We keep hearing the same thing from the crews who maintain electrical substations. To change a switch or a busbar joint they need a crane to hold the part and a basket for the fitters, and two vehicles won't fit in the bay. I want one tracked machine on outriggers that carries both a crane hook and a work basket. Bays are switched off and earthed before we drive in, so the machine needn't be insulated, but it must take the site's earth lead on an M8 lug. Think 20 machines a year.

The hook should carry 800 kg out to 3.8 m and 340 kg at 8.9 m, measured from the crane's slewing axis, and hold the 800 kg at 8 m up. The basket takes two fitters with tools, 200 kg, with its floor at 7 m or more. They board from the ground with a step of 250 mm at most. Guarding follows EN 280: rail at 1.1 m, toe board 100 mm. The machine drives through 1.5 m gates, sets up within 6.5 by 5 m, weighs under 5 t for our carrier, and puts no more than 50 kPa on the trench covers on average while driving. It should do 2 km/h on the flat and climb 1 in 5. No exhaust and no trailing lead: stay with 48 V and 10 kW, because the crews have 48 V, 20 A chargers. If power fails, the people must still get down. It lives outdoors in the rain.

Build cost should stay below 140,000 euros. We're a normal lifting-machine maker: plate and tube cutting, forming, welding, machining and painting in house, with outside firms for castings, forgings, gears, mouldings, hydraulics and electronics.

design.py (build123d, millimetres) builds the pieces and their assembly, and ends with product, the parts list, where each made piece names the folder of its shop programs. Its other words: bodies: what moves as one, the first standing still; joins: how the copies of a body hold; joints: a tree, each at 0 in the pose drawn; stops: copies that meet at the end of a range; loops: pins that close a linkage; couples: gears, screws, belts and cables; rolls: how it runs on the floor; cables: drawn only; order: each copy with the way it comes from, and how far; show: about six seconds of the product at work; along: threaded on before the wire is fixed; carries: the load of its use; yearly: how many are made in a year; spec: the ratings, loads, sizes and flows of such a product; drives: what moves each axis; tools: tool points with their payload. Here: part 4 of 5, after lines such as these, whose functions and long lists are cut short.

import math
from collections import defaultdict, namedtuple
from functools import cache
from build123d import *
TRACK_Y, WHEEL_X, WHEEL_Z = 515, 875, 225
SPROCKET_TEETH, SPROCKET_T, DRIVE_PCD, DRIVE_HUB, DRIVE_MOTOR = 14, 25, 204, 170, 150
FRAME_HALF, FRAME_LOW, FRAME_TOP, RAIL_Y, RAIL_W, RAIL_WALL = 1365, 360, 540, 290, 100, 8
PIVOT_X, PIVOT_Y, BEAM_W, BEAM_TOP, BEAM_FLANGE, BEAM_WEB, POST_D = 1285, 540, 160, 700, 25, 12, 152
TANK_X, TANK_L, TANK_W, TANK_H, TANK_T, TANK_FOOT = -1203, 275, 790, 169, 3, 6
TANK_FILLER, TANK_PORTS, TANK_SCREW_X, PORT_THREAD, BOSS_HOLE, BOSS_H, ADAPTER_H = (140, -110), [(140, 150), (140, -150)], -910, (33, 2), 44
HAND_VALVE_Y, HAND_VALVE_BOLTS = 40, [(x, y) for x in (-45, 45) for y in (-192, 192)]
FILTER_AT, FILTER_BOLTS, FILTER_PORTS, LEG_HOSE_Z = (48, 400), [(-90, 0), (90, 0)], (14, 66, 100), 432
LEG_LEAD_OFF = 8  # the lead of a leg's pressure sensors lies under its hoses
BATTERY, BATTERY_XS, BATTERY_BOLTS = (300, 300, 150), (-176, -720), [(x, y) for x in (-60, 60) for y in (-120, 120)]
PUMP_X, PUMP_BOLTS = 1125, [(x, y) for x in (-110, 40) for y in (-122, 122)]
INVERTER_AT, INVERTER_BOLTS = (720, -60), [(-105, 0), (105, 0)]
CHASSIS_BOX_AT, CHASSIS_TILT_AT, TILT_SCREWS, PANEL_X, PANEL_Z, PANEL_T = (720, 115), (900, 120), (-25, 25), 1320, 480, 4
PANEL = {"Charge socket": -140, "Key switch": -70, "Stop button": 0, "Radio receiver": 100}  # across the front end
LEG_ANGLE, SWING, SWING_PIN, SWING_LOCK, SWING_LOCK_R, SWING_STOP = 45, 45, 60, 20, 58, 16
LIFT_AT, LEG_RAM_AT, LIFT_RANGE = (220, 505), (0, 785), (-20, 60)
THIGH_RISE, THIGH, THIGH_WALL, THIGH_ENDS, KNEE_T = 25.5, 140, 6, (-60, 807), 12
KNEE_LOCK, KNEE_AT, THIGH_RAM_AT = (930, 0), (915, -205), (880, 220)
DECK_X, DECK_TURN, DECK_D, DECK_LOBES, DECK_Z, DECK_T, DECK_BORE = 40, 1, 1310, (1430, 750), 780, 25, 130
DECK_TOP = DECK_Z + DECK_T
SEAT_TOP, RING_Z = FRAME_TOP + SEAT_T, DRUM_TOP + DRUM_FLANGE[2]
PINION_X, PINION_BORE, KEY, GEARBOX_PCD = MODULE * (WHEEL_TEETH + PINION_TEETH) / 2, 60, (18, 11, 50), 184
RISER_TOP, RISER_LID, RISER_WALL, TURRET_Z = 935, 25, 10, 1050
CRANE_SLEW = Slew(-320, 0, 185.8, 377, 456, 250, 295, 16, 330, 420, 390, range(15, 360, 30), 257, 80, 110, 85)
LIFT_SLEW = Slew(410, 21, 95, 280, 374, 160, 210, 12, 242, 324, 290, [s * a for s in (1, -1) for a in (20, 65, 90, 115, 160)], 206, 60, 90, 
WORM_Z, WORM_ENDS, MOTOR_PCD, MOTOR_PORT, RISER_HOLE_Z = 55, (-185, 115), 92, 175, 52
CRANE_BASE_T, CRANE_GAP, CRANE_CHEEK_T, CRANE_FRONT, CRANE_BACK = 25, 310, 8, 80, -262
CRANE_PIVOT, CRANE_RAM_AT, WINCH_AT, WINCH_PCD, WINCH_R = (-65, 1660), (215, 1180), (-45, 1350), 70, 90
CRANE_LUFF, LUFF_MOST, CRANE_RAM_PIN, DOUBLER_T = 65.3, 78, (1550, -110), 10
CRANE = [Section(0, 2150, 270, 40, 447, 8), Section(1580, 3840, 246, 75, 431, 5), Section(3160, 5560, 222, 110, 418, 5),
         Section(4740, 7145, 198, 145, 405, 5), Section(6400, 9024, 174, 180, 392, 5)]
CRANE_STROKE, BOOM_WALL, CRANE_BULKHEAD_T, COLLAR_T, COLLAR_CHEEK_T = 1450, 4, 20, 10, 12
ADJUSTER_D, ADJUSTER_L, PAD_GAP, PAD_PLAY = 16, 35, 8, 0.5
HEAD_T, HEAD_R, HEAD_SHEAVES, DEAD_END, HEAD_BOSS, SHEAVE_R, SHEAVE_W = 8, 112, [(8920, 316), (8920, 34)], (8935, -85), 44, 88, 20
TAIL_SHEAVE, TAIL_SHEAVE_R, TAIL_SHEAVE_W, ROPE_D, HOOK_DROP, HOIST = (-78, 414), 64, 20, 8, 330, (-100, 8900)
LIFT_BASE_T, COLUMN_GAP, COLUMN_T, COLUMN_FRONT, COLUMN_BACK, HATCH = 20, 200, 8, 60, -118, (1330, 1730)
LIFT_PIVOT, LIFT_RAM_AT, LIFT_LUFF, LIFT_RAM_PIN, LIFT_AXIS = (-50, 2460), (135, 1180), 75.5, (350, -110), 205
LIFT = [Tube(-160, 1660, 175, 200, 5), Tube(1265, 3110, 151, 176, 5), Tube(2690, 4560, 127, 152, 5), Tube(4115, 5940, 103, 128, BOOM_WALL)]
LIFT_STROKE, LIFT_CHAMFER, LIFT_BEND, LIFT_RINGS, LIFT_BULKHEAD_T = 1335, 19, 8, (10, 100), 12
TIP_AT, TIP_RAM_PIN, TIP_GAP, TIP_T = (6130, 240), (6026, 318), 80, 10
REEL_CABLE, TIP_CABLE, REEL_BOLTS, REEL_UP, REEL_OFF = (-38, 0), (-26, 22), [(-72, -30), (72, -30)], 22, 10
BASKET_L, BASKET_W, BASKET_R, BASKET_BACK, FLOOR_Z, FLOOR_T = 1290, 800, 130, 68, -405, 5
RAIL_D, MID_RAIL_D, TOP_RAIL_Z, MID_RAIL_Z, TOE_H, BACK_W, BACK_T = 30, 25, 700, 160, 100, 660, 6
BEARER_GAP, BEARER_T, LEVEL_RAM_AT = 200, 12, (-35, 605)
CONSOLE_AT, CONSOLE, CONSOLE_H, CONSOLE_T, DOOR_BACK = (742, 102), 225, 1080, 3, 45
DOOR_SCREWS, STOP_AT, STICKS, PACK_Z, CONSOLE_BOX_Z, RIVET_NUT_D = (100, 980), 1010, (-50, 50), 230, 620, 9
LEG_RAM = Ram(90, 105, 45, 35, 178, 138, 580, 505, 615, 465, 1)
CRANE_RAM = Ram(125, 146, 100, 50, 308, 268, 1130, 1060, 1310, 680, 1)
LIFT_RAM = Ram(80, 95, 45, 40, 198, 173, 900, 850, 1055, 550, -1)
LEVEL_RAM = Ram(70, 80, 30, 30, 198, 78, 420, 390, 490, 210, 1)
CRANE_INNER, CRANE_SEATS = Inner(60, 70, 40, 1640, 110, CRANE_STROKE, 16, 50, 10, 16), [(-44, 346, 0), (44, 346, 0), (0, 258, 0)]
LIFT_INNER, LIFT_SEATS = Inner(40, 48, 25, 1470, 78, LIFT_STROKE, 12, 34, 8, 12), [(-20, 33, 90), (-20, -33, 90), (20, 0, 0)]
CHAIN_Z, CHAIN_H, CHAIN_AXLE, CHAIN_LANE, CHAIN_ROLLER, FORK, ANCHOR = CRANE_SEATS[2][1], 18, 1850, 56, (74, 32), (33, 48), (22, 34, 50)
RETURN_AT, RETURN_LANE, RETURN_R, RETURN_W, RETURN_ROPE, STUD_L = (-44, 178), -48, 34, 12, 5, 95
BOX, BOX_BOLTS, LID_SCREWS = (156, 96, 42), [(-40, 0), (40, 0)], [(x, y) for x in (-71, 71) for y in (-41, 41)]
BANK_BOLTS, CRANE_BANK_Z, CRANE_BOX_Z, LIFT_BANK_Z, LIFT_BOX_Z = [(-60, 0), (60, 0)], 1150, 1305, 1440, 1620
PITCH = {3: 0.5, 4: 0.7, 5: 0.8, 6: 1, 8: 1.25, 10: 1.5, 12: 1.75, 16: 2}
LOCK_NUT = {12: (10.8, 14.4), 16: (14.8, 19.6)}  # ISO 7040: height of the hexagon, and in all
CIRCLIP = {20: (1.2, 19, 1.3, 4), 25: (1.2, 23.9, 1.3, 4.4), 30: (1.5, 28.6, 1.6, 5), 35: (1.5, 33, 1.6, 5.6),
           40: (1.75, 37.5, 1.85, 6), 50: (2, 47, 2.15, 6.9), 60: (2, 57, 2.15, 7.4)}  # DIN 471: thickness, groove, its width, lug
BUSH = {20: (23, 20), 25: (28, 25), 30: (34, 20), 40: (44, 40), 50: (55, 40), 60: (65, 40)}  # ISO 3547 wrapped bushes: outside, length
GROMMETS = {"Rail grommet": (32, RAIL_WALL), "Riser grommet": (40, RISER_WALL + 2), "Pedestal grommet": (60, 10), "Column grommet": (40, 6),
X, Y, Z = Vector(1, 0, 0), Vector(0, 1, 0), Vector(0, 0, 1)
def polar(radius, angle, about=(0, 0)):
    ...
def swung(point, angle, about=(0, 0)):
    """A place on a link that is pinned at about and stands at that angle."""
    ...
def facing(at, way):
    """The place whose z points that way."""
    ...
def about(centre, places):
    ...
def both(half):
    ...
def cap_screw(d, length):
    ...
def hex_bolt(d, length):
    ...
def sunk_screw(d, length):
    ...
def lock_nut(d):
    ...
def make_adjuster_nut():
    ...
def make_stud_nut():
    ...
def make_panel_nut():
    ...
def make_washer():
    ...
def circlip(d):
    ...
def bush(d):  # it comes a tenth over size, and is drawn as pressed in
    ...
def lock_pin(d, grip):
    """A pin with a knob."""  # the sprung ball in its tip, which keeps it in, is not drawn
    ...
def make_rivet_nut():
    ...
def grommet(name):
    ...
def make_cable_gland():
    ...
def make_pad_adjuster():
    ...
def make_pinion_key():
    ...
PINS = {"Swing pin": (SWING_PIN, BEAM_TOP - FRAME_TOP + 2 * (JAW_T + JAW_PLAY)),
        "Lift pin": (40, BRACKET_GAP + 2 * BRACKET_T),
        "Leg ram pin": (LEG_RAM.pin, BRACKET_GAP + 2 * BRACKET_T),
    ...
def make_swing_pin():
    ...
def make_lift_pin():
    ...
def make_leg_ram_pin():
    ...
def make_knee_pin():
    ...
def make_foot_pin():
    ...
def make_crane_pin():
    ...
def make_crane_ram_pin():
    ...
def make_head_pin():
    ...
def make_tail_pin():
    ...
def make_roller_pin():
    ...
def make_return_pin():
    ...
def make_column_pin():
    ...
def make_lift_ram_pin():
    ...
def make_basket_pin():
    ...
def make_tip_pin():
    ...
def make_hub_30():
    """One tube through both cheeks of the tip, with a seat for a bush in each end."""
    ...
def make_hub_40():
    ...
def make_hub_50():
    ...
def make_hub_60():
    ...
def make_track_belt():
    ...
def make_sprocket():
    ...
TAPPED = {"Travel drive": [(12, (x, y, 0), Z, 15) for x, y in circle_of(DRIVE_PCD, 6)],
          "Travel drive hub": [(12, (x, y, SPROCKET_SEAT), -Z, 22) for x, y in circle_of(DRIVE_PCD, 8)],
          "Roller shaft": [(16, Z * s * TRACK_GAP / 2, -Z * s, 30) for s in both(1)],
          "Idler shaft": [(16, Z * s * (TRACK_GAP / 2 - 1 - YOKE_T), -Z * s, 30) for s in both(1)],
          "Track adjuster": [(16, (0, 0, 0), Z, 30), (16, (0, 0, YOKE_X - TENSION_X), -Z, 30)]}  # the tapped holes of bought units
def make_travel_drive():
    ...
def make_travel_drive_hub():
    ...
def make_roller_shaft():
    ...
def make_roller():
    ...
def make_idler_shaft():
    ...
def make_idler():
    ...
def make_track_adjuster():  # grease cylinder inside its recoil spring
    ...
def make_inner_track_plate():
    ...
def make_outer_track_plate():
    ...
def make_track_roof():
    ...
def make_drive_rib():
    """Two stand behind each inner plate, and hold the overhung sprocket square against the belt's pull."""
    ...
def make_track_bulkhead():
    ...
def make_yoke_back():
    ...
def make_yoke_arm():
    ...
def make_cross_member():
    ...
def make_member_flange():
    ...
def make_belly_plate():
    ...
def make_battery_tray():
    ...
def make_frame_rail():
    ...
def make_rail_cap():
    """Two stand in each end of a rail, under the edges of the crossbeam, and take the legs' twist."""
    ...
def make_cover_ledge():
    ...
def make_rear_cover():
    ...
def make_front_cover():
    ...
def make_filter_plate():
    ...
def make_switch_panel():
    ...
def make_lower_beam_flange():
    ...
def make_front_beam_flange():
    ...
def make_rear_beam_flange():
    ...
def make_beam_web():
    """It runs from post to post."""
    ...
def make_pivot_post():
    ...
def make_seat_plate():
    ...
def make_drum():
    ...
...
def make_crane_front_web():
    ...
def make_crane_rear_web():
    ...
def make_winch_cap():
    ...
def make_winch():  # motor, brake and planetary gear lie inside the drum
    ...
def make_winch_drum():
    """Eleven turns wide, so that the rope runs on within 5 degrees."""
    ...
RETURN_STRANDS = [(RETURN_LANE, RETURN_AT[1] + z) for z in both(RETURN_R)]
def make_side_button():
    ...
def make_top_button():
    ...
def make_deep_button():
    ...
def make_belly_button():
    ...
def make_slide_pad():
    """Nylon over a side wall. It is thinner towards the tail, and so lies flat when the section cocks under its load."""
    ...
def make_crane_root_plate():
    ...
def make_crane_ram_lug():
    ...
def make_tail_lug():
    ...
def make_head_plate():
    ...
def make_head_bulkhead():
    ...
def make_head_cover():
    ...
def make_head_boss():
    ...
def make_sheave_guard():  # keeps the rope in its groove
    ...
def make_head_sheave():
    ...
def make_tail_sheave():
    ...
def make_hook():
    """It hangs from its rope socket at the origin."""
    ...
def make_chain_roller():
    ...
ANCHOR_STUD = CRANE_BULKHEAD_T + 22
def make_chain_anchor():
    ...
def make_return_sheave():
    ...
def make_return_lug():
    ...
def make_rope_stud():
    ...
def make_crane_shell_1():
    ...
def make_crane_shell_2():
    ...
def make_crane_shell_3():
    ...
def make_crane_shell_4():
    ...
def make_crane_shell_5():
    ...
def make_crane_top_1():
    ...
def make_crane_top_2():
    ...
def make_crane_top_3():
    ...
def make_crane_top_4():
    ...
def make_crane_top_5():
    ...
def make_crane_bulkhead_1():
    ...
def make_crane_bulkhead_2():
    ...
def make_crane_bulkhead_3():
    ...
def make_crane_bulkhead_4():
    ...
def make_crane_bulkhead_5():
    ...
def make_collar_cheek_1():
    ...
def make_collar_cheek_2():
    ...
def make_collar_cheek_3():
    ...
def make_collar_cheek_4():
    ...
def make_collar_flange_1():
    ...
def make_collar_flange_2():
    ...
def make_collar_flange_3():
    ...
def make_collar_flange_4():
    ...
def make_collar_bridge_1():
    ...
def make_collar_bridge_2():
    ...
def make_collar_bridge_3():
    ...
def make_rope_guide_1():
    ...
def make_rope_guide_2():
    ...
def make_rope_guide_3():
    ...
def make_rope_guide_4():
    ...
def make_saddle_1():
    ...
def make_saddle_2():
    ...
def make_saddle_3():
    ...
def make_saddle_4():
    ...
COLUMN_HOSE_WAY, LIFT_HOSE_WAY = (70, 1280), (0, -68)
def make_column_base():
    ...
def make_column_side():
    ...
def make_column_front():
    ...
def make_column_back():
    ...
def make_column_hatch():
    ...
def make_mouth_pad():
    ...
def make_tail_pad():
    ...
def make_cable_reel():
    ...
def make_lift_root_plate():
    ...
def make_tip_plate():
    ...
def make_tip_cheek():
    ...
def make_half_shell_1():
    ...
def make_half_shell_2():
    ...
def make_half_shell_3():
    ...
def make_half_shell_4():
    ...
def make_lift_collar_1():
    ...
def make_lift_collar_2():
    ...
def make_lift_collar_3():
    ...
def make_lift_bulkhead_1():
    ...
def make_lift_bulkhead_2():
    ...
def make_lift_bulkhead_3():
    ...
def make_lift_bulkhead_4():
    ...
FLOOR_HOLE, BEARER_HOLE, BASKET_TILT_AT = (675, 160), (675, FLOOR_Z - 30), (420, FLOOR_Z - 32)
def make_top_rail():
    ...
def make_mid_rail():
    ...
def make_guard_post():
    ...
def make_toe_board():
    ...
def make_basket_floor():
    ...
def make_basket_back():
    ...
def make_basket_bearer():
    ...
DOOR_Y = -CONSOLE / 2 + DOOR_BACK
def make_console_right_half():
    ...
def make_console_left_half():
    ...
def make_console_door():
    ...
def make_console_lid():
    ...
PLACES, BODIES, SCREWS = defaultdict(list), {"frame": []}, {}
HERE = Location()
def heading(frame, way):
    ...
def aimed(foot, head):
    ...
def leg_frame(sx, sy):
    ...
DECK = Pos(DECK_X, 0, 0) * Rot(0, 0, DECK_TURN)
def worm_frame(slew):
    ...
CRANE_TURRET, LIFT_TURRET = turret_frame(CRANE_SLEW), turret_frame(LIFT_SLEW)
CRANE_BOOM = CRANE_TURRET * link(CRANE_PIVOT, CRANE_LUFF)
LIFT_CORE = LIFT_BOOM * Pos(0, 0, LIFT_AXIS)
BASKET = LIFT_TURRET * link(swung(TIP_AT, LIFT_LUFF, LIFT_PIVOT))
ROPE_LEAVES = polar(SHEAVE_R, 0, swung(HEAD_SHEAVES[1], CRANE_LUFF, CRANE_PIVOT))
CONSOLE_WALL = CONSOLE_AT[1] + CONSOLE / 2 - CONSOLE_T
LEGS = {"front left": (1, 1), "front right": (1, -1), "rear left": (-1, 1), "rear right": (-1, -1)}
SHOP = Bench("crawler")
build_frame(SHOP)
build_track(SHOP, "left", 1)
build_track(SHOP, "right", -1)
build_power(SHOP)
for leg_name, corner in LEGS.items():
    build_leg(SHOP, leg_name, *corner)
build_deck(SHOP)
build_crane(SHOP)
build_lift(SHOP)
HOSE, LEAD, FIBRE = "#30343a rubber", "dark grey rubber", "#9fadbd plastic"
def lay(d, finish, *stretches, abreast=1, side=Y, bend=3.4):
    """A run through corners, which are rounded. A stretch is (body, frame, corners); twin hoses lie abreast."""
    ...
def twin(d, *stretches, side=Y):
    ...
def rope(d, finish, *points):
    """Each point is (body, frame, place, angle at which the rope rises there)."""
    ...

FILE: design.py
def wrap(body, frame, centre, radius, lane, start, end):
    """Round a sheave, from one angle on its rim to another."""
    steps, sense = math.ceil(abs(end - start) / 45), math.copysign(90, end - start)
    angles = [start + (end - start) * k / steps for k in range(steps + 1)]
    return [(body, frame, (x, lane, z), a + sense) for a in angles for x, z in [polar(radius, a, centre)]]


def reeve_hoist():
    """A polyethylene rope that breaks at 55 kN, light enough for the bare hook to draw it off the drum."""
    tail = swung(TAIL_SHEAVE, CRANE_LUFF, CRANE_PIVOT)
    off = math.degrees(math.atan2(tail[1] - WINCH_AT[1], tail[0] - WINCH_AT[0]) + math.acos((WINCH_R - TAIL_SHEAVE_R) / math.dist(tail, WINCH_AT)))
    (head_x, head_z), (tail_x, tail_z) = HEAD_SHEAVES[0], TAIL_SHEAVE
    top = 90 + math.degrees(math.atan2(head_z + SHEAVE_R - tail_z - TAIL_SHEAVE_R, head_x - tail_x))
    rope(ROPE_D, FIBRE, *wrap("crane turret", CRANE_TURRET, WINCH_AT, WINCH_R, 0, off + 270, off), *wrap("crane 1", CRANE_BOOM, TAIL_SHEAVE, TAIL_SHEAVE_R, 0, off - CRANE_LUFF, top),
         *wrap("crane 5", CRANE_BOOM, HEAD_SHEAVES[0], SHEAVE_R, 0, top, 0), *wrap("crane 5", CRANE_BOOM, HEAD_SHEAVES[1], SHEAVE_R, 0, 0, -CRANE_LUFF))
    rope(ROPE_D, FIBRE, *[(body, CRANE_TURRET, (ROPE_LEAVES[0], 0, ROPE_LEAVES[1] - drop), -90) for body, drop in (("crane 5", 0), ("hook", HOOK_DROP))])  # its fall


def reeve_last_section():
    """Chain and return rope both run from the third section, round a wheel on the fourth, to the fifth."""
    level, (third, fourth, fifth) = CRANE_BOOM * Pos(0, 0, CHAIN_Z) * Rot(-90, 0, 0), CRANE[2:]
    eye = CRANE_BULKHEAD_T + ANCHOR[2]
    rope(CHAIN_H, "blackened steel", ("crane 3", level, (third.tail + eye, 0, CHAIN_LANE), 0),
         *wrap("crane 4", level, (fourth.tail + CHAIN_AXLE, 0), (CHAIN_ROLLER[0] + CHAIN_H) / 2, 0, 90, -90),
         ("crane 5", level, (fifth.tail + eye, 0, -CHAIN_LANE), 180))
    rope(RETURN_ROPE, "zinc steel", ("crane 3", CRANE_BOOM, (third.mouth - 1 - STUD_L, *RETURN_STRANDS[0]), 180),
         *wrap("crane 4", CRANE_BOOM, (fourth.tail + RETURN_AT[0], RETURN_AT[1]), RETURN_R, RETURN_LANE, -90, -270),
         ("crane 5", CRANE_BOOM, (fifth.tail + CRANE_BULKHEAD_T + 2 - STUD_L, *RETURN_STRANDS[1]), 0))
    rope(2, "zinc steel", ("crane 1", CRANE_BOOM, (-REEL_OFF, *REEL_CORD), 0), ("crane 5", CRANE_BOOM, (fifth.tail + CRANE_BULKHEAD_T, *REEL_CORD), 0))  # measures the boom


def pipe_rams(kind, frame, sections, ram, seats, bulkhead):
    """A ram at the end of its stroke passes the oil on to the next one's rod."""
    for n, (one, other) in enumerate(zip(seats, seats[1:]), 2):
        start, end = (Vector(sections[n - 1].tail + bulkhead + 22, *seat[:2]) for seat in (one, other))
        way = (end - start).normalized()
        twin(12, (f"{kind} {n}", frame, start + way * ram.tube / 2, end - way * (ram.rod / 2 + 6)), side=Vector(heading(frame, X)))


def gland(body, place, k, *corners):
    """From a connector on a node board out through its gland."""
    return body, place, (GLANDS[k], PLUG_Y, GLAND_Z), *[(GLANDS[k], -BOX[1] / 2 - 10 - out, GLAND_Z) for out in corners]

def pipe_chassis():
    def frame(*corners):
        return "frame", HERE, *corners

    def from_valve(y, z, x=-PIVOT_X):
        return (x, y, BEAM_TOP), (x, y, z)

    def to_leg(leg, sx, sy, y, off=0):
        """From a spool to its leg's ram: the way of the hoses, or that far under it."""
        root, lane, z, riser = leg_frame(sx, sy), sy * 205, LEG_HOSE_Z - off, 118 + off
        start = [*from_valve(y, z, -PIVOT_X - off), (-1180, y, z), (-950, lane, z), (PIVOT_X, lane, z)] if sx > 0 else from_valve(y - sy * off, z)
        return (frame(*start, (sx * PIVOT_X, sy * (PIVOT_Y - 120), z)), (f"{leg} bracket", root, (0, 0, z), (riser, 0, z), (riser, 0, 600)),
                (f"{leg} barrel", root * aimed(LEG_RAM_AT, swung(THIGH_RAM_AT, THIGH_RISE, LIFT_AT)), (riser, 0, -LEG_RAM.tube / 2)))

    spools, low, tank_z, pump_x = [HAND_VALVE_Y + y for y in SPOOLS], FRAME_LOW + 18, FRAME_TOP + TANK_FOOT - BOSS_H - ADAPTER_H, PUMP_X + 105
    (port_x, suction), (_, back) = about((TANK_X, 0), TANK_PORTS)
    lay(34, HOSE, frame((port_x, suction, tank_z), (port_x, suction, low), (-900, 200, low), (pump_x, 200, low), (pump_x, 50, low)))
    lay(20, HOSE, frame((pump_x, -50, low), (pump_x, -200, low), (-1000, -200, low), (-1220, FILTER_PORTS[0], FILTER_AT[1]), (6 - FRAME_HALF, FILTER_PORTS[0], FILTER_AT[1])))
    for d, finish, y in ((20, HOSE, FILTER_PORTS[1]), (6, LEAD, FILTER_PORTS[2])):
        lay(d, finish, frame(*from_valve(y, FILTER_AT[1], 15 - PIVOT_X), (6 - FRAME_HALF, y, FILTER_AT[1])))
    lay(22, HOSE, frame(*from_valve(-90, 445), (port_x, back, 445), (port_x, back, tank_z)))
    for (leg, (sx, sy)), y in zip(LEGS.items(), (spools[5], spools[1], spools[6], spools[0])):
        twin(10, *to_leg(leg, sx, sy, y), side=Y if sx > 0 else X)
        lay(5, LEAD, *to_leg(leg, sx, sy, y, LEG_LEAD_OFF), bend=8)
    for s, y in zip(both(1), (spools[2], spools[4])):
        twin(13, frame(*from_valve(y, 425), (-1040, y, 425), (-1040, y, WHEEL_Z), (-1040, s * 330, WHEEL_Z), (-WHEEL_X - DRIVE_MOTOR / 2, s * 330, WHEEL_Z)))
    twin(10, frame(*from_valve(spools[3], 445), (-1150, spools[3], 445), (-920, 175, 445), (DECK_X + PINION_X, 175, 445), (DECK_X + PINION_X, 52, 445)))
    twin(13, frame(*from_valve(118, 500), (-1020, 118, 500), (-910, 180, 500), (DECK_X, 180, 500), (DECK_X, 60, 500)))

    post, near, far = FRAME_LOW + BATTERY[2], *BATTERY_XS
    (x, y), box = INVERTER_AT, Pos(*CHASSIS_BOX_AT, FRAME_LOW)
    for s, finish in zip(both(1), ("black rubber", "red rubber")):
        lay(14, finish, frame((far + 10, s * 40, post + 10), (near - 10, s * 40, post + 3)))
        lay(14, finish, frame((near + 10, s * 40, post), (near + 60, s * 40, post), (-30, s * 15 - 130, post), (460, s * 15 - 130, post), (560, y + s * 25, 415), (x - 92, y + s * 25, 415)))
    lay(12, "orange rubber", frame((x + 92, y, 425), (870, y, 425), (950, 0, 436), (PUMP_X - 110, 0, 436)), abreast=3)
    lay(10, LEAD, frame((x - 92, -115, 400), (200, -115, 400), (DECK_X, 0, 400), (DECK_X, 0, SEAT_TOP - 70)))
    lay(6, LEAD, gland("frame", box, 0, 24), frame((560, 33, 380), (470, 228, 420), (-1000, 228, 420), (-PIVOT_X, 170, 420), (-PIVOT_X, 170, BEAM_TOP)))
    lay(8, LEAD, gland("frame", box, 1, 42))
    lay(6, LEAD, gland("frame", box, 2, 32), frame((840, 25, 380), (950, 60, 480), (1200, 0, 480), (PANEL_X - 43, 0, PANEL_Z)))
    charge, key, stop, radio = PANEL.values()
    lay(6, LEAD, frame((PANEL_X - 30, stop - 10, PANEL_Z), (PANEL_X - 30, key + 10, PANEL_Z)))
    lay(10, LEAD, frame((PANEL_X + PANEL_T - 30, charge, PANEL_Z), (1000, charge, PANEL_Z), (880, -115, 425), (x + 92, -115, 425)))
    lay(5, LEAD, frame((PANEL_X + PANEL_T - 13, radio, PANEL_Z), (1000, radio, PANEL_Z), (880, 0, 425), (x + 92, 0, 425)))
    lay(5, LEAD, gland("frame", box, 3, 20), frame((CHASSIS_TILT_AT[0], 37, 374), (CHASSIS_TILT_AT[0], CHASSIS_TILT_AT[1] - 18, 374)))


def pipe_slew(slew, body, oil, power, motor, sensor, side):
    """Oil and power come from the rotary joint through a pedestal's open centre; two hoses and a cable go down to its worm drive.
    Each is given as its stretches in the pedestal, and the height from which it hangs."""
    under, s, site, middle = DECK_Z - 27, math.copysign(1, slew.x), worm_frame(slew), RISER_TOP + WORM_Z
    axis, out = DECK * Pos(slew.x, 0, 0), math.degrees(math.atan2(MOTOR_PORT, slew.worm_at))
    high, low = (DECK_TOP + RISER_HOLE_Z + z for z in (10, -5))

    def hang(run, frame, at, to):
        return *run[:-1], (body, frame, (*at, run[-1]), (*at, TURRET_Z + 20)), ("deck", frame, (*at, RISER_TOP), (*at, to))

    twin(13, *hang(oil, axis, (0, 0), under), ("deck", DECK, (s * 65, 0, under)))
    lay(8, LEAD, *hang(power, axis, (0, -28), under), ("deck", DECK, (s * 59, -28, under)))
    twin(10, *hang(motor, site, polar(26, out), low), ("deck", site, (slew.worm_at, MOTOR_PORT, low), (slew.worm_at, MOTOR_PORT, middle - 37)), side=side)
    lay(5, LEAD, *hang(sensor, site, polar(44, out), high), ("deck", site, (*polar(slew.riser / 2 + 30, out), high), (slew.worm_at + 15, 70, high), (slew.worm_at + 15, 70, middle - slew.casing / 2 + 2)))


def pipe_crane():
    def turret(*corners):
        return "crane turret", CRANE_TURRET, *corners

    def boom(n, *corners):
        return f"crane {n}", CRANE_BOOM, *corners

    face, z, across = CRANE_BACK + 83, CRANE_BANK_Z, Vector(heading(CRANE_TURRET, Y))
    box, below = CRANE_TURRET * facing((CRANE_BACK + 8, 0, CRANE_BOX_Z), X), CRANE_BOX_Z - BOX[1] / 2 - 10
    pipe_slew(CRANE_SLEW, "crane turret", (turret((face, 0, z + 15)), z + 15), (gland("crane turret", box, 2, 28), below - 28),
              (turret((face, -30, z - 10)), z - 10), (gland("crane turret", box, 0, 20), below - 20), across)
    lay(8, LEAD, gland("crane turret", box, 1, below - z - 62))
    twin(13, turret((face, 55, z + 15), (-120, 55, z + 15), (WINCH_AT[0], 140, z + 15), (WINCH_AT[0], 140, WINCH_AT[1] - 60)), side=across)
    ram = CRANE_TURRET * aimed(CRANE_RAM_AT, swung(CRANE_RAM_PIN, CRANE_LUFF, CRANE_PIVOT))
    (y, up), web, beside = WEB_HOSE_WAY, CRANE_FRONT + 35, 18
    twin(13, turret((face, 0, up), *[(*p, up) for p in RAM_SLACK], (web, y, up)), ("crane luff barrel", ram, (-15, 30, 84), (83, 0, 84)), side=across)
    lay(5, LEAD, turret((face, beside, up), *[(x + math.copysign(beside, x), lane + beside, up) for x, lane in RAM_SLACK], (web, y + beside, up)),
        ("crane luff barrel", ram, (-15, 48, 84), (83, 17, 84)), bend=6)
    lay(5, LEAD, turret((face, -55, z + 15), (-120, -55, z + 15), (WINCH_AT[0], -140, z + 15), (WINCH_AT[0], -140, WINCH_AT[1] - 60)))
    (y, up), foot, seat = CRANE_HOSE_WAY, CRANE_BULKHEAD_T + 22, CRANE_SEATS[0]
    twin(13, turret((face - 11, y - 6, z + 28), *[(x, y - 28, high) for x, high in BOOM_SLACK]), boom(1, (-70, y, up), (foot, y, up), (foot, seat[0], seat[1] - 26)), side=across)
    lay(6, LEAD, gland("crane turret", box, 3, 22), turret((face - 4, 90, below - 22), *[(x, 90, high) for x, high in BOOM_SLACK]), boom(1, (-110, 90, CRANE_REEL[1]), (-66, 90, CRANE_REEL[1])))
    pipe_rams("crane", CRANE_BOOM, CRANE, CRANE_INNER, CRANE_SEATS, CRANE_BULKHEAD_T)


def pipe_lift():
    def column(*corners):
        return "lift turret", LIFT_TURRET, *corners

    def boom(n, *corners):
        return f"lift {n}", LIFT_CORE, *corners

    def basket(*corners):
        return "basket", BASKET, *corners

    x, under, across, ahead = COLUMN_FRONT - 62, LIFT_BANK_Z - 28, Vector(heading(LIFT_TURRET, Y)), Vector(heading(LIFT_TURRET, X))
    box, below = LIFT_TURRET * Plane((COLUMN_FRONT, 0, LIFT_BOX_Z), x_dir=-Y, z_dir=-X).location, LIFT_BOX_Z - BOX[1] / 2 - 10
    pipe_slew(LIFT_SLEW, "lift turret", (column((x, 0, under)), 1250), (gland("lift turret", box, 2, 35), column((-45, -35, below - 35), (-45, -15, 1350)), 1200),
              (column((x, -40, under), (x, -40, 1330)), 1200), (gland("lift turret", box, 3, 25), column((-35, -65, below - 25), (-35, -65, 1300)), 1160), across)
    lay(8, LEAD, gland("lift turret", box, 1, below - LIFT_BANK_Z - 62))
    (y, z), ram = COLUMN_HOSE_WAY, LIFT_TURRET * aimed(LIFT_RAM_AT, swung(LIFT_RAM_PIN, LIFT_LUFF, LIFT_PIVOT))
    twin(10, column((x, y - 5, under), (x, y - 5, z), (COLUMN_FRONT + 10, y - 5, z)), ("lift luff barrel", ram, (100, y - 5, -59), (100, 20, -59)), side=ahead)
    tail, belly = LIFT[0].tail, -LIFT[0].height / 2 - 18
    twin(13, column((x, 0, LIFT_BANK_Z + 28), (x, 0, 2395)),
         boom(1, (-75, 0, belly - 48), (tail - 60, 0, belly - 56), (tail - 60, *LIFT_HOSE_WAY), (tail + 44, *LIFT_HOSE_WAY), (tail + 44, LIFT_SEATS[0][0] + 4, LIFT_SEATS[0][1] - 18)), side=across)
    lay(7, LEAD, gland("lift turret", box, 0, 26), column((-30, 35, below - 26), (-30, 35, 2400)), boom(1, (-75, 35, belly), (tail - 35, 35, belly), (tail - 35, 35, -38)))
    pipe_rams("lift", LIFT_CORE, LIFT, LIFT_INNER, LIFT_SEATS, LIFT_BULKHEAD_T)

    (hole_x, hole_y), level, wall, tip = FLOOR_HOLE, BEARER_HOLE[1], BASKET_BACK - BACK_T - 9, LIFT[-1].mouth
    box, motor_top = BASKET * facing((CONSOLE_AT[0], CONSOLE_WALL, FLOOR_Z + CONSOLE_BOX_Z), -Y), FLOOR_Z + PACK_Z + 170
    lay(7, LEAD, gland("basket", box, 0, 40), basket((hole_x - 12, hole_y - 8, motor_top), (hole_x - 12, hole_y - 8, level), (hole_x - 12, 40, level), (wall, -72, level), (wall, -72, -165), (wall, -26, -125), (wall, -26, -50)),
        boom(4, (tip + 70, *TIP_CABLE), (tip - 100, *TIP_CABLE), (tip - 250, *REEL_CABLE), (LIFT[-1].tail, *REEL_CABLE)), boom(1, (tail + LIFT_BULKHEAD_T, *REEL_CABLE), (tail - REEL_OFF, *REEL_CABLE)))
    lay(8, LEAD, gland("basket", box, 1, FLOOR_Z + CONSOLE_BOX_Z - BOX[1] / 2 - 10 - motor_top))
    stick, behind = FLOOR_Z + STOP_AT - 100, CONSOLE_AT[1] + DOOR_Y + CONSOLE_T
    left, right = (CONSOLE_AT[0] + k for k in STICKS)
    lay(6, LEAD, gland("basket", box, 2, 40), basket((right, behind + 70, motor_top + 122), (right, behind + 70, stick), (right, behind + 35, stick)))
    lay(5, LEAD, basket((right - 18, behind + 20, stick), (left + 18, behind + 20, stick)))
    lay(5, LEAD, basket((right, behind + 25, stick + 18), (right, behind + 25, stick + 100), (CONSOLE_AT[0] + 10, behind + 25, stick + 100)))
    lay(5, LEAD, gland("basket", box, 3, 70), basket((hole_x - 12, hole_y + 11, motor_top + 40), (hole_x - 12, hole_y + 11, level), (BASKET_TILT_AT[0] + 60, BEARER_GAP / 2 + 24, level - 2), (BASKET_TILT_AT[0] + 18, BEARER_GAP / 2 + 24, level - 2)))
    ram = BASKET * aimed(LEVEL_RAM_AT, swung((TIP_RAM_PIN[0] - TIP_AT[0], TIP_RAM_PIN[1] - TIP_AT[1]), LIFT_LUFF))
    twin(8, basket((hole_x + 6, hole_y, FLOOR_Z + PACK_Z - 30), (hole_x + 6, hole_y, level), (hole_x + 6, 72, level), (wall, 72, level), (wall, 72, 380)),
         ("level barrel", ram, (92, 72, 47), (92, 20, 47)), side=ahead)


# Supply rails
#   48 V, 100 Ah: two packs in parallel, each with a 150 A fuse, to the motor controller on 50 mm2; its main contactor feeds the pump motor (10 kW, 230 A, three leads of 35 mm2).
#   48 V, 20 A: the charge socket, fused at the motor controller.
#   48 V, 10 A: from the contactor through a 10 A fuse, over the slip ring and the cable reel to the levelling pack (300 W, 1.5 mm2). These cores pass the boxes on terminals, which aren't drawn
#   24 V, 15 A: the motor controller's converter, behind the key switch, feeds the four node boards (5 A fuse each) and the hand valve's actuators; the CAN pair runs in the same cables.
#   5 V, 1 A: a regulator on each board, for its controller, the joysticks and the encoders.
# Drivers and inputs
#   Chassis board: dump valve's coil (1 A), hand valve's seven actuators (CAN: four legs, two tracks, deck slew), the four leg rams' pressures, inclinometer, motor controller and radio receiver (CAN), deck encoder in the rotary joint.
#   Crane board: eight coils of its bank (slew, luff, telescope, winch; 1 A each), worm encoder; on CAN the winch's encoder, the luffing ram's pressures, and length and angle from the reel.
#   Column board: six coils of its bank (slew, luff, telescope), worm encoder, length and angle from the reel (CAN).
#   Basket board: two reversing relays of the levelling pack, two joysticks, basket inclinometer (CAN).
#   Brakes of tracks, deck gearbox and winch are sprung on, and the oil of their own motors lets them off; rams have load-holding valves; the worms lock themselves.
#   Both stop buttons lie in series with the contactor's coil and the dump valve's: either stops the pump and the levelling pack, and drops the pressure.
#   The booms leave their stowed place only while all four leg rams bear and the chassis is level; until they are back, legs and tracks are shut off.
#   Without power, the filter block's hand pump and the banks' hand overrides bring the booms down, and the levelling pack's own hand pump keeps the basket level. Their levers aren't drawn
#   The controller keeps the booms apart, holds the crane to its load chart, winds the rope as the boom runs out, and stops the hook short of the head.
# Oil: 25 L a minute at 210 bar, 50 at 100. Tank, pump, filter and relief block, hand valve; its carry-over goes through the rotary joint to both banks and back to the tank.
#   Hoses stand among the cables, without their end fittings, clamps and guards
pipe_chassis()
pipe_crane()
reeve_hoist()
reeve_last_section()
pipe_lift()


def copies(name, piece):
    return [place * piece for place in PLACES[name]]


if __name__ == "__main__":
    assembly = Compound(children=[
        *copies("Belly plate", make_belly_plate()),  # Belly plate
        *copies("Frame rail", make_frame_rail()),  # Frame rail
        *copies("Cover ledge", make_cover_ledge()),  # Cover ledge
        *copies("Rail cap", make_rail_cap()),  # Rail cap
        *copies("Filter plate", make_filter_plate()),  # Filter plate
        *copies("Switch panel", make_switch_panel()),  # Switch panel
        *copies("Cross member", make_cross_member()),  # Cross member
        *copies("Member flange", make_member_flange()),  # Member flange
        *copies("Lower beam flange", make_lower_beam_flange()),  # Lower beam flange
        *copies("Pivot post", make_pivot_post()),  # Pivot post
        *copies("Beam web", make_beam_web()),  # Beam web
        *copies("Front beam flange", make_front_beam_flange()),  # Front beam flange
        *copies("Hub 60", make_hub_60()),  # Hub 60
        *copies("Rear beam flange", make_rear_beam_flange()),  # Rear beam flange
        *copies("Seat plate", make_seat_plate()),  # Seat plate
        *copies("Drum", make_drum()),  # Drum
        *copies("Drum flange", make_drum_flange()),  # Drum flange
        *copies("Inner track plate", make_inner_track_plate()),  # Inner track plate
        *copies("Drive rib", make_drive_rib()),  # Drive rib
        *copies("Track roof", make_track_roof()),  # Track roof
        *copies("Track bulkhead", make_track_bulkhead()),  # Track bulkhead
        *copies("Outer track plate", make_outer_track_plate()),  # Outer track plate
        *copies("Yoke back", make_yoke_back()),  # Yoke back
        *copies("Yoke arm", make_yoke_arm()),  # Yoke arm
        *copies("Track adjuster", make_track_adjuster()),  # Track adjuster
        *copies("Idler shaft", make_idler_shaft()),  # Idler shaft
        *copies("Idler", make_idler()),  # Idler
        *copies("Roller shaft", make_roller_shaft()),  # Roller shaft
        *copies("Roller", make_roller()),  # Roller
        *copies("Travel drive", make_travel_drive()),  # Travel drive
        *copies("Travel drive hub", make_travel_drive_hub()),  # Travel drive hub
        *copies("Sprocket", make_sprocket()),  # Sprocket
        *copies("Track belt", make_track_belt()),  # Track belt
        *copies("Rail grommet", grommet("Rail grommet")),  # Rail grommet
        *copies("Battery tray", make_battery_tray()),  # Battery tray
        *copies("Battery", make_battery()),  # Battery
        *copies("Pump set", make_pump_set()),  # Pump set
        *copies("Motor controller", make_motor_controller()),  # Motor controller
        *copies("Control box", make_control_box()),  # Control box
        *copies("Node board", make_node_board()),  # Node board
        *copies("Control box lid", make_control_box_lid()),  # Control box lid
        *copies("Inclinometer", make_inclinometer()),  # Inclinometer
        *copies("Charge socket", make_charge_socket()),  # Charge socket
        *copies("Panel nut", make_panel_nut()),  # Panel nut
        *copies("Key switch", make_key_switch()),  # Key switch
        *copies("Key contacts", make_key_contacts()),  # Key contacts
        *copies("Stop button", make_stop_button()),  # Stop button
        *copies("Stop contacts", make_stop_contacts()),  # Stop contacts
        *copies("Radio receiver", make_radio_receiver()),  # Radio receiver
        *copies("Washer", make_washer()),  # Washer
        *copies("Filter block", make_filter_block()),  # Filter block
        *copies("Hand valve", make_hand_valve()),  # Hand valve
        *copies("Tank trough", make_tank_trough()),  # Tank trough
        *copies("Tank end", make_tank_end()),  # Tank end
        *copies("Tank top", make_tank_top()),  # Tank top
        *copies("Tank foot", make_tank_foot()),  # Tank foot
        *copies("Tank boss", make_tank_boss()),  # Tank boss
        *copies("Port adapter", make_port_adapter()),  # Port adapter
        *copies("Breather cap", make_breather_cap()),  # Breather cap
        *copies("Rear cover", make_rear_cover()),  # Rear cover
        *copies("Front cover", make_front_cover()),  # Front cover
        *copies("Lower jaw", make_lower_jaw()),  # Lower jaw
        *copies("Bracket web", make_bracket_web()),  # Bracket web
        *copies("Upper jaw", make_upper_jaw()),  # Upper jaw
        *copies("Bracket cheek", make_bracket_cheek()),  # Bracket cheek
        *copies("Swing pin", make_swing_pin()),  # Swing pin
        *copies("Swing lock pin", lock_pin(SWING_LOCK, 47)),  # Swing lock pin
        *copies("Thigh", make_thigh()),  # Thigh
        *copies("Thigh cap", make_thigh_cap()),  # Thigh cap
        *copies("Knee plate", make_knee_plate()),  # Knee plate
        *copies("Hub 40", make_hub_40()),  # Hub 40
        *copies("Lift pin", make_lift_pin()),  # Lift pin
        *copies("Leg ram", make_leg_ram()),  # Leg ram
        *copies("Leg ram rod", make_leg_ram_rod()),  # Leg ram rod
        *copies("Leg ram pin", make_leg_ram_pin()),  # Leg ram pin
        *copies("Knee pin", make_knee_pin()),  # Knee pin
        *copies("Shin", make_shin()),  # Shin
        *copies("Shin sleeve", make_shin_sleeve()),  # Shin sleeve
        *copies("Stop pad", make_stop_pad()),  # Stop pad
        *copies("Shin cheek", make_shin_cheek()),  # Shin cheek
        *copies("Knee cap", make_knee_cap()),  # Knee cap
        *copies("Slider", make_slider()),  # Slider
        *copies("Slider lock pin", lock_pin(25, 142)),  # Slider lock pin
        *copies("Foot plate", make_foot_plate()),  # Foot plate
        *copies("Foot lug", make_foot_lug()),  # Foot lug
        *copies("Foot pin", make_foot_pin()),  # Foot pin
        *copies("Knee lock pin", lock_pin(30, 176)),  # Knee lock pin
        *copies("Slew gearbox", make_slew_gearbox()),  # Slew gearbox
        *copies("Slew gearbox shaft", make_slew_gearbox_shaft()),  # Slew gearbox shaft
        *copies("Pinion key", make_pinion_key()),  # Pinion key
        *copies("Slew pinion", make_slew_pinion()),  # Slew pinion
        *copies("Rotary joint spool", make_rotary_joint_spool()),  # Rotary joint spool
        *copies("Rotary joint housing", make_rotary_joint_housing()),  # Rotary joint housing
        *copies("Inner slewing ring", make_inner_slewing_ring()),  # Inner slewing ring
        *copies("Outer slewing ring", make_outer_slewing_ring()),  # Outer slewing ring
        *copies("Deck", make_deck()),  # Deck
        *copies("Crane riser", make_crane_riser()),  # Crane riser
        *copies("Crane riser lid", make_crane_riser_lid()),  # Crane riser lid
        *copies("Riser grommet", grommet("Riser grommet")),  # Riser grommet
        *copies("Lift riser", make_lift_riser()),  # Lift riser
        *copies("Lift riser lid", make_lift_riser_lid()),  # Lift riser lid
        *copies("Wheel post", make_wheel_post()),  # Wheel post
        *copies("Slew wheel", make_slew_wheel()),  # Slew wheel
        *copies("Crane worm drive", make_crane_worm_drive()),  # Crane worm drive
        *copies("Crane worm ring", make_crane_worm_ring()),  # Crane worm ring
        *copies("Crane worm", make_crane_worm()),  # Crane worm
        *copies("Slew motor", make_slew_motor()),  # Slew motor
        *copies("Slew motor shaft", make_slew_motor_shaft()),  # Slew motor shaft
        *copies("Lift worm drive", make_lift_worm_drive()),  # Lift worm drive
        *copies("Lift worm ring", make_lift_worm_ring()),  # Lift worm ring
        *copies("Lift worm", make_lift_worm()),  # Lift worm
        *copies("Crane base", make_crane_base()),  # Crane base
        *copies("Crane front web", make_crane_front_web()),  # Crane front web
        *copies("Crane rear web", make_crane_rear_web()),  # Crane rear web
        *copies("Crane cheek", make_crane_cheek()),  # Crane cheek
        *copies("Pedestal grommet", grommet("Pedestal grommet")),  # Pedestal grommet
        *copies("Valve bank", make_valve_bank()),  # Valve bank
        *copies("Winch", make_winch()),  # Winch
        *copies("Winch drum", make_winch_drum()),  # Winch drum
        *copies("Winch cap", make_winch_cap()),  # Winch cap
        *copies("Crane shell 1", make_crane_shell_1()),  # Crane shell 1
        *copies("Crane top 1", make_crane_top_1()),  # Crane top 1
        *copies("Crane bulkhead 1", make_crane_bulkhead_1()),  # Crane bulkhead 1
        *copies("Collar flange 1", make_collar_flange_1()),  # Collar flange 1
        *copies("Collar cheek 1", make_collar_cheek_1()),  # Collar cheek 1
        *copies("Collar bridge 1", make_collar_bridge_1()),  # Collar bridge 1
        *copies("Rope guide 1", make_rope_guide_1()),  # Rope guide 1
        *copies("Crane root plate", make_crane_root_plate()),  # Crane root plate
        *copies("Hub 50", make_hub_50()),  # Hub 50
        *copies("Crane ram lug", make_crane_ram_lug()),  # Crane ram lug
        *copies("Tail lug", make_tail_lug()),  # Tail lug
        *copies("Top button", make_top_button()),  # Top button
        *copies("Deep button", make_deep_button()),  # Deep button
        *copies("Slide pad", make_slide_pad()),  # Slide pad
        *copies("Crane shell 2", make_crane_shell_2()),  # Crane shell 2
        *copies("Crane top 2", make_crane_top_2()),  # Crane top 2
        *copies("Crane bulkhead 2", make_crane_bulkhead_2()),  # Crane bulkhead 2
        *copies("Collar flange 2", make_collar_flange_2()),  # Collar flange 2
        *copies("Collar cheek 2", make_collar_cheek_2()),  # Collar cheek 2
        *copies("Collar bridge 2", make_collar_bridge_2()),  # Collar bridge 2
        *copies("Rope guide 2", make_rope_guide_2()),  # Rope guide 2
        *copies("Side button", make_side_button()),  # Side button
        *copies("Belly button", make_belly_button()),  # Belly button
        *copies("Crane shell 3", make_crane_shell_3()),  # Crane shell 3
        *copies("Crane top 3", make_crane_top_3()),  # Crane top 3
        *copies("Crane bulkhead 3", make_crane_bulkhead_3()),  # Crane bulkhead 3
        *copies("Collar flange 3", make_collar_flange_3()),  # Collar flange 3
        *copies("Collar cheek 3", make_collar_cheek_3()),  # Collar cheek 3
        *copies("Collar bridge 3", make_collar_bridge_3()),  # Collar bridge 3
        *copies("Rope guide 3", make_rope_guide_3()),  # Rope guide 3
        *copies("Chain anchor", make_chain_anchor()),  # Chain anchor
        *copies("Crane shell 4", make_crane_shell_4()),  # Crane shell 4
        *copies("Crane top 4", make_crane_top_4()),  # Crane top 4
        *copies("Crane bulkhead 4", make_crane_bulkhead_4()),  # Crane bulkhead 4
        *copies("Collar flange 4", make_collar_flange_4()),  # Collar flange 4
        *copies("Collar cheek 4", make_collar_cheek_4()),  # Collar cheek 4
        *copies("Rope guide 4", make_rope_guide_4()),  # Rope guide 4
        *copies("Return lug", make_return_lug()),  # Return lug
        *copies("Crane shell 5", make_crane_shell_5()),  # Crane shell 5
        *copies("Crane top 5", make_crane_top_5()),  # Crane top 5
        *copies("Crane bulkhead 5", make_crane_bulkhead_5()),  # Crane bulkhead 5
        *copies("Head bulkhead", make_head_bulkhead()),  # Head bulkhead
        *copies("Head plate", make_head_plate()),  # Head plate
        *copies("Head cover", make_head_cover()),  # Head cover
        *copies("Head boss", make_head_boss()),  # Head boss
        *copies("Sheave guard", make_sheave_guard()),  # Sheave guard
        *copies("Head sheave", make_head_sheave()),  # Head sheave
        *copies("Head pin", make_head_pin()),  # Head pin
        *copies("Rope stud", make_rope_stud()),  # Rope stud
        *copies("Stud nut", make_stud_nut()),  # Stud nut
        *copies("Saddle 4", make_saddle_4()),  # Saddle 4
        *copies("Pad adjuster", make_pad_adjuster()),  # Pad adjuster
        *copies("Adjuster nut", make_adjuster_nut()),  # Adjuster nut
        *copies("Return sheave", make_return_sheave()),  # Return sheave
        *copies("Return pin", make_return_pin()),  # Return pin
        *copies("Chain ram", make_chain_ram()),  # Chain ram
        *copies("Chain ram rod", make_chain_ram_rod()),  # Chain ram rod
        *copies("Chain roller", make_chain_roller()),  # Chain roller
        *copies("Roller pin", make_roller_pin()),  # Roller pin
        *copies("Saddle 3", make_saddle_3()),  # Saddle 3
        *copies("Crane telescope ram", make_crane_telescope_ram()),  # Crane telescope ram
        *copies("Crane telescope ram rod", make_crane_telescope_ram_rod()),  # Crane telescope ram rod
        *copies("Saddle 2", make_saddle_2()),  # Saddle 2
        *copies("Saddle 1", make_saddle_1()),  # Saddle 1
        *copies("Cable reel", make_cable_reel()),  # Cable reel
        *copies("Tail sheave", make_tail_sheave()),  # Tail sheave
        *copies("Tail pin", make_tail_pin()),  # Tail pin
        *copies("Crane pin", make_crane_pin()),  # Crane pin
        *copies("Crane ram", make_crane_ram()),  # Crane ram
        *copies("Crane ram rod", make_crane_ram_rod()),  # Crane ram rod
        *copies("Crane ram pin", make_crane_ram_pin()),  # Crane ram pin
        *copies("Hook", make_hook()),  # Hook
        *copies("Column base", make_column_base()),  # Column base
        *copies("Column front", make_column_front()),  # Column front
        *copies("Column back", make_column_back()),  # Column back
        *copies("Column side", make_column_side()),  # Column side
        *copies("Column grommet", grommet("Column grommet")),  # Column grommet
        *copies("Column hatch", make_column_hatch()),  # Column hatch
        *copies("Half shell 1", make_half_shell_1()),  # Half shell 1
        *copies("Lift bulkhead 1", make_lift_bulkhead_1()),  # Lift bulkhead 1
        *copies("Lift collar 1", make_lift_collar_1()),  # Lift collar 1
        *copies("Lift root plate", make_lift_root_plate()),  # Lift root plate
        *copies("Half shell 2", make_half_shell_2()),  # Half shell 2
        *copies("Lift bulkhead 2", make_lift_bulkhead_2()),  # Lift bulkhead 2
        *copies("Lift collar 2", make_lift_collar_2()),  # Lift collar 2
        *copies("Tail pad", make_tail_pad()),  # Tail pad
        *copies("Half shell 3", make_half_shell_3()),  # Half shell 3
        *copies("Lift bulkhead 3", make_lift_bulkhead_3()),  # Lift bulkhead 3
        *copies("Lift collar 3", make_lift_collar_3()),  # Lift collar 3
        *copies("Half shell 4", make_half_shell_4()),  # Half shell 4
        *copies("Lift bulkhead 4", make_lift_bulkhead_4()),  # Lift bulkhead 4
        *copies("Tip plate", make_tip_plate()),  # Tip plate
        *copies("Tip cheek", make_tip_cheek()),  # Tip cheek
        *copies("Hub 30", make_hub_30()),  # Hub 30
        *copies("Cable gland", make_cable_gland()),  # Cable gland
        *copies("Lift telescope ram", make_lift_telescope_ram()),  # Lift telescope ram
        *copies("Lift telescope ram rod", make_lift_telescope_ram_rod()),  # Lift telescope ram rod
        *copies("Mouth pad", make_mouth_pad()),  # Mouth pad
        *copies("Column pin", make_column_pin()),  # Column pin
        *copies("Lift ram", make_lift_ram()),  # Lift ram
        *copies("Lift ram rod", make_lift_ram_rod()),  # Lift ram rod
        *copies("Lift ram pin", make_lift_ram_pin()),  # Lift ram pin
        *copies("Basket floor", make_basket_floor()),  # Basket floor
        *copies("Console right half", make_console_right_half()),  # Console right half
        *copies("Console left half", make_console_left_half()),  # Console left half
        *copies("Console lid", make_console_lid()),  # Console lid
        *copies("Guard post", make_guard_post()),  # Guard post
        *copies("Toe board", make_toe_board()),  # Toe board
        *copies("Mid rail", make_mid_rail()),  # Mid rail
        *copies("Top rail", make_top_rail()),  # Top rail
        *copies("Basket back", make_basket_back()),  # Basket back
        *copies("Basket bearer", make_basket_bearer()),  # Basket bearer
        *copies("Floor grommet", grommet("Floor grommet")),  # Floor grommet
        *copies("Level pump", make_level_pump()),  # Level pump
        *copies("Console door", make_console_door()),  # Console door
        *copies("Rivet nut", make_rivet_nut()),  # Rivet nut

        *copies("Joystick", make_joystick()),  # Joystick
        *copies("Joystick base", make_joystick_base()),  # Joystick base
        *copies("Basket pin", make_basket_pin()),  # Basket pin
        *copies("Level ram", make_level_ram()),  # Level ram
        *copies("Level ram rod", make_level_ram_rod()),  # Level ram rod
        *copies("Tip pin", make_tip_pin()),  # Tip pin
        *copies("Bush 20", bush(20)),  # Bush 20
        *copies("Bush 25", bush(25)),  # Bush 25
        *copies("Bush 30", bush(30)),  # Bush 30
        *copies("Bush 40", bush(40)),  # Bush 40
        *copies("Bush 50", bush(50)),  # Bush 50
        *copies("Bush 60", bush(60)),  # Bush 60
        *copies("Cap screw M3x8", cap_screw(3, 8)),  # Cap screw M3x8
        *copies("Cap screw M4x12", cap_screw(4, 12)),  # Cap screw M4x12
        *copies("Cap screw M4x14", cap_screw(4, 14)),  # Cap screw M4x14
        *copies("Cap screw M5x8", cap_screw(5, 8)),  # Cap screw M5x8
        *copies("Cap screw M6x10", cap_screw(6, 10)),  # Cap screw M6x10
        *copies("Cap screw M6x12", cap_screw(6, 12)),  # Cap screw M6x12
        *copies("Cap screw M6x16", cap_screw(6, 16)),  # Cap screw M6x16
        *copies("Cap screw M8x16", cap_screw(8, 16)),  # Cap screw M8x16
        *copies("Cap screw M8x20", cap_screw(8, 20)),  # Cap screw M8x20
        *copies("Cap screw M8x25", cap_screw(8, 25)),  # Cap screw M8x25
        *copies("Cap screw M10x30", cap_screw(10, 30)),  # Cap screw M10x30
        *copies("Cap screw M10x35", cap_screw(10, 35)),  # Cap screw M10x35
        *copies("Cap screw M12x25", cap_screw(12, 25)),  # Cap screw M12x25
        *copies("Cap screw M12x30", cap_screw(12, 30)),  # Cap screw M12x30
        *copies("Cap screw M12x35", cap_screw(12, 35)),  # Cap screw M12x35
        *copies("Cap screw M12x45", cap_screw(12, 45)),  # Cap screw M12x45
        *copies("Cap screw M16x35", cap_screw(16, 35)),  # Cap screw M16x35
        *copies("Cap screw M16x40", cap_screw(16, 40)),  # Cap screw M16x40
        *copies("Cap screw M16x45", cap_screw(16, 45)),  # Cap screw M16x45
        *copies("Cap screw M16x50", cap_screw(16, 50)),  # Cap screw M16x50
        *copies("Cap screw M16x55", cap_screw(16, 55)),  # Cap screw M16x55
        *copies("Cap screw M16x80", cap_screw(16, 80)),  # Cap screw M16x80
        *copies("Circlip 20", circlip(20)),  # Circlip 20
        *copies("Circlip 25", circlip(25)),  # Circlip 25
        *copies("Circlip 30", circlip(30)),  # Circlip 30
        *copies("Circlip 35", circlip(35)),  # Circlip 35
        *copies("Circlip 40", circlip(40)),  # Circlip 40
        *copies("Circlip 50", circlip(50)),  # Circlip 50
        *copies("Circlip 60", circlip(60)),  # Circlip 60
        *copies("Hex bolt M8x12", hex_bolt(8, 12)),  # Hex bolt M8x12
        *copies("Hex bolt M8x16", hex_bolt(8, 16)),  # Hex bolt M8x16
        *copies("Hex bolt M8x20", hex_bolt(8, 20)),  # Hex bolt M8x20
        *copies("Hex bolt M10x20", hex_bolt(10, 20)),  # Hex bolt M10x20
        *copies("Hex bolt M10x25", hex_bolt(10, 25)),  # Hex bolt M10x25
        *copies("Hex bolt M12x20", hex_bolt(12, 20)),  # Hex bolt M12x20
        *copies("Hex bolt M12x30", hex_bolt(12, 30)),  # Hex bolt M12x30
        *copies("Hex bolt M12x40", hex_bolt(12, 40)),  # Hex bolt M12x40
        *copies("Hex bolt M16x35", hex_bolt(16, 35)),  # Hex bolt M16x35
        *copies("Hex bolt M16x80", hex_bolt(16, 80)),  # Hex bolt M16x80
        *copies("Lock nut M12", lock_nut(12)),  # Lock nut M12
        *copies("Lock nut M16", lock_nut(16)),  # Lock nut M16
        *copies("Sunk screw M4x14", sunk_screw(4, 14)),  # Sunk screw M4x14
        *copies("Sunk screw M5x10", sunk_screw(5, 10)),  # Sunk screw M5x10
        *copies("Sunk screw M8x40", sunk_screw(8, 40)),  # Sunk screw M8x40
    ])


# ---------------------------------------------------------------- product
GREY = "#9fadbd paint"
STEEL, ALLOY, NYLON, ALUMINIUM = "structural steel S355", "alloy steel 42CrMo4", "PA6", "aluminium 5052-H32"


def made(name, material=STEEL, finish=GREY, **more):
    return {name: {"folder": name.lower().replace(" ", "_"), "material": material, "finish": finish, **more}}


def thread(d, start, way, depth, male=False, pitch=None):
    return {"male": male, "d": d, "pitch": pitch or PITCH[d], "from": list(Vector(start)), "to": list(Vector(start) + way * depth)}


def bought(sold_as, kilograms, finish=GREY, material="steel", threads=(), **more):
    """One unit; kilograms gives the weight of each of its parts."""
    return {name: {"bought": sold_as, "material": material, "finish": "chrome" if name.endswith(" rod") else finish, "grams": round(1000 * weight),
                   "threads": [*(thread(*row) for row in TAPPED.get(name, ())), *threads], **more} for name, weight in kilograms.items()}


def ram_name(ram):
    return f"hydraulic cylinder {ram.bore}/{ram.rod} x {ram.stroke}, 250 bar, double acting, with load-holding valve"


FINISHES = {**dict.fromkeys(PINS, (ALLOY, "zinc steel")), **dict.fromkeys(("Slew wheel", "Slew pinion"), (ALLOY, "blackened steel")),
            **dict.fromkeys(("Tank trough", "Tank end", "Tank top", "Tank boss"), ("mild steel S235", "#f00000 paint")),
            **dict.fromkeys(("Basket floor", "Basket back", "Basket bearer", "Toe board", "Console left half", "Console right half", "Console door", "Console lid"), (ALUMINIUM, GREY)),
            **dict.fromkeys(("Top rail", "Mid rail", "Guard post"), ("aluminium 6061-T4", GREY)),
            **dict.fromkeys(("Side button", "Top button", "Deep button", "Belly button", "Slide pad", "Mouth pad", "Tail pad", "Saddle 1", "Saddle 2", "Saddle 3", "Saddle 4", "Return sheave"), (NYLON, "#d8d8d0 plastic")),
            **dict.fromkeys(("Head sheave", "Tail sheave", "Chain roller"), (ALLOY, "zinc steel")),
            "Sprocket": ("wear steel 450 HB", GREY), "Node board": ("FR4", "green")}
STANDARD = {"Cap screw": "ISO4762", "Hex bolt": "ISO4017", "Sunk screw": "ISO10642"}
PANEL_THREAD, PANEL_NUT = thread(22, (0, 0, -13), Z, 12.5, True, 1.5), thread(22, (0, 0, 0), Z, 11, False, 1.5)
STOP_SWITCH, KEY_SWITCH = "mushroom stop switch for a 22 mm hole, latching, 2 NC, IP65", "key switch for a 22 mm hole, 2 NO, IP65"
JOYSTICK, IN_TURN = "joystick 22 mm, two axes, Hall sensors, 5 V", " and sequence valve, fed through the rod"
ENCLOSURE = "die-cast enclosure 156 x 96 x 46 with clear lid, IP67, four cable glands"
BOUGHT = {
    **{name: {"bought": f"{STANDARD[kind]} M{d}x{length}"} for name, (kind, d, length) in SCREWS.items()},
    **{f"Circlip {d}": {"bought": f"shaft circlip DIN 471 {d} x {t}, groove {groove} x {width}", "material": "spring steel", "finish": "blackened spring steel", "grams": round(d * d / 260, 1), "flexible": True}
       for d, (t, groove, width, _) in CIRCLIP.items()},
    **{f"Bush {d}": {"bought": f"wrapped composite bush {d} x {outside} x {length}", "material": "mild steel strip with sintered bronze and PTFE lining", "finish": "tin-plated steel",
                     "grams": round((outside ** 2 - d ** 2) * length / 170)} for d, (outside, length) in BUSH.items()},
    **{f"Lock nut M{d}": {"bought": f"ISO7040 M{d}"} for d in LOCK_NUT},
    **{name: {"bought": f"rubber grommet for a {hole} mm hole in {wall} mm plate", "material": "rubber EPDM", "finish": "black rubber", "grams": round(hole * (wall + 8) / 70)}
       for name, (hole, wall) in GROMMETS.items()},
    "Adjuster nut": {"bought": f"ISO4035 M{ADJUSTER_D}"},
    "Stud nut": {"bought": "ISO4032 M8"},
    "Washer": {"bought": "ISO7089 M8"},
    **bought("parallel key DIN 6885 B {} x {} x {}".format(*KEY), {"Pinion key": 0.08}, "steel"),
    **bought("detent pin 20 x 47 with knob", {"Swing lock pin": 0.16}, "zinc steel"),
    **bought("detent pin 25 x 142 with knob", {"Slider lock pin": 0.6}, "zinc steel"),
    **bought("detent pin 30 x 176 with knob, hardened", {"Knee lock pin": 1}, "zinc steel"),
    **bought("thrust screw M16 x 35 with nylon pad", {"Pad adjuster": 0.045}, "blackened steel", threads=[thread(ADJUSTER_D, (0, 0, 4), Z, ADJUSTER_L - 4, True)]),
    **bought("anchor bolt M16 for leaf chain LH 1244", {"Chain anchor": 0.3}, "zinc steel", threads=[thread(16, (0, 0, 0), -Z, ANCHOR_STUD, True)]),
    **bought("swaged stud M8 for 5 mm wire rope", {"Rope stud": 0.035}, "zinc steel", threads=[thread(8, (0, 0, 0), -Z, 45, True)]),
    **bought("cable gland M16 x 1.5", {"Cable gland": 0.01}, "black plastic", NYLON, [thread(16, (0, 0, 0), -Z, TIP_T, True, 1.5)]),
    **bought("rubber track belt 300 x 87.5 x 54, steel cored, non-marking", {"Track belt": 95}, "#9fadbd rubber", "rubber NR", flexible=True),
    **bought("hydraulic travel drive, 125 mL motor, planetary gearbox 6 : 1, spring brake, face seal", {"Travel drive": 22, "Travel drive hub": 14}),
    **bought("track roller 150 with shaft, sealed bearings", {"Roller shaft": 2, "Roller": 9}),
    **bought("track idler 360 with shaft, sealed bearings", {"Idler shaft": 1.8, "Idler": 19}),
    **bought("track adjuster, grease cylinder with recoil unit", {"Track adjuster": 7}),
    **bought("lithium iron phosphate battery 48 V 50 Ah with protection board, thermistor and 150 A fuse", {"Battery": 24}, "black plastic", "ABS"),
    **bought("hydraulic pump set, 48 V 10 kW motor, gear pump 14 mL, 250 bar", {"Pump set": 42}, "#c8c864 paint"),
    **bought("motor controller 48 V 275 A with main contactor, 10 A branch fuse and DC-DC converter 48 V to 24 V 15 A", {"Motor controller": 3.5}, "aluminium", "aluminium A380"),
    **bought("pressure filter block with 210 bar relief valve, 24 V dump valve and emergency hand pump", {"Filter block": 14}, "#00f000 paint", "aluminium 6061-T6"),
    **bought("directional valve, 7 spools with hand levers and 24 V CAN actuators, carry-over port", {"Hand valve": 26}, "#0000f0 paint", "cast iron"),
    **bought("proportional valve bank, 4 spools with hand overrides, 24 V 1 A coils", {"Valve bank": 6.5}, "black paint"),
    **bought("hydraulic power pack 48 V 300 W, reversible, 0.7 L tank, with emergency hand pump", {"Level pump": 5}, "black paint", "aluminium A380"),
    **bought("breather cap M33 x 2", {"Breather cap": 0.04}, "#f00000 plastic", NYLON, [thread(PORT_THREAD[0], (0, 0, 0), -Z, BOSS_H, True, PORT_THREAD[1])]),
    **bought("hose adapter M33 x 2 with O-ring, ISO 6149", {"Port adapter": 0.15}, "zinc steel", threads=[thread(PORT_THREAD[0], (0, 0, 0), -Z, BOSS_H, True, PORT_THREAD[1])]),
    **bought(ENCLOSURE, {"Control box": 0.45}, "aluminium", "aluminium A380"),
    **bought(ENCLOSURE, {"Control box lid": 0.07}, "clear", "PC"),
    **bought("blind rivet nut M6 x 13, flush head", {"Rivet nut": 0.004}, "zinc steel", threads=[thread(6, (0, 0, 0), Z, 13)]),
    **bought("inclinometer, two axes, CAN, 24 V 0.5 W", {"Inclinometer": 0.09}, "black plastic", NYLON),
    **bought(STOP_SWITCH, {"Stop button": 0.03}, "red plastic", NYLON, [PANEL_THREAD]),
    **bought(STOP_SWITCH, {"Stop contacts": 0.03}, "grey plastic", NYLON, [PANEL_NUT]),
    **bought(KEY_SWITCH, {"Key switch": 0.04}, "black plastic", NYLON, [PANEL_THREAD]),
    **bought(KEY_SWITCH, {"Key contacts": 0.03}, "grey plastic", NYLON, [PANEL_NUT]),
    **bought("charge socket 48 V 20 A for a 22 mm hole, with cap, IP67", {"Charge socket": 0.04}, "black plastic", NYLON, [PANEL_THREAD]),
    **bought("radio receiver with aerial, CAN, 24 V 1 W, for a 22 mm hole, IP67", {"Radio receiver": 0.12}, "black plastic", NYLON, [PANEL_THREAD]),
    **bought("panel nut M22 x 1.5", {"Panel nut": 0.01}, "zinc steel", threads=[thread(22, (0, 0, 0), Z, 5, False, 1.5)]),
    **bought(JOYSTICK, {"Joystick": 0.03}, "black plastic", NYLON, [PANEL_THREAD]),
    **bought(JOYSTICK, {"Joystick base": 0.04}, "black plastic", NYLON, [PANEL_NUT]),
    **bought(ram_name(LEG_RAM) + " and pressure sensors", {"Leg ram": 16, "Leg ram rod": 10.5}),
    **bought(ram_name(CRANE_RAM) + " and pressure sensors", {"Crane ram": 55, "Crane ram rod": 48}),
    **bought(ram_name(LIFT_RAM), {"Lift ram": 26, "Lift ram rod": 17}),
    **bought(ram_name(LEVEL_RAM), {"Level ram": 8.4, "Level ram rod": 3.9}),
    **bought(ram_name(CRANE_INNER) + IN_TURN, {"Crane telescope ram": 16, "Crane telescope ram rod": 11}),
    **bought(ram_name(CRANE_INNER) + ", fed through the rod, with a fork on its nose", {"Chain ram": 19, "Chain ram rod": 11}),
    **bought(ram_name(LIFT_INNER) + IN_TURN, {"Lift telescope ram": 7.5, "Lift telescope ram rod": 4.5}),
    **bought("slewing ring bearing 1220 x 990 x 90, four-point ball, sealed", {"Inner slewing ring": 105, "Outer slewing ring": 120}),
    **bought("hydraulic slew gearbox, planetary 28 : 1, 32 mL motor, spring brake, 1800 N m", {"Slew gearbox": 27, "Slew gearbox shaft": 5}),
    **bought("hydraulic rotary joint, 2 ways, with slip ring 48 V 20 A and absolute encoder", {"Rotary joint spool": 9, "Rotary joint housing": 10}),
    **bought(f"slewing drive 14 in, enclosed worm reducer {CRANE_SLEW.ratio} : 1, with encoder", {"Crane worm drive": 30, "Crane worm ring": 36, "Crane worm": 5}),
    **bought(f"slewing drive 9 in, enclosed worm reducer {LIFT_SLEW.ratio} : 1, with encoder", {"Lift worm drive": 21, "Lift worm ring": 25, "Lift worm": 3}),
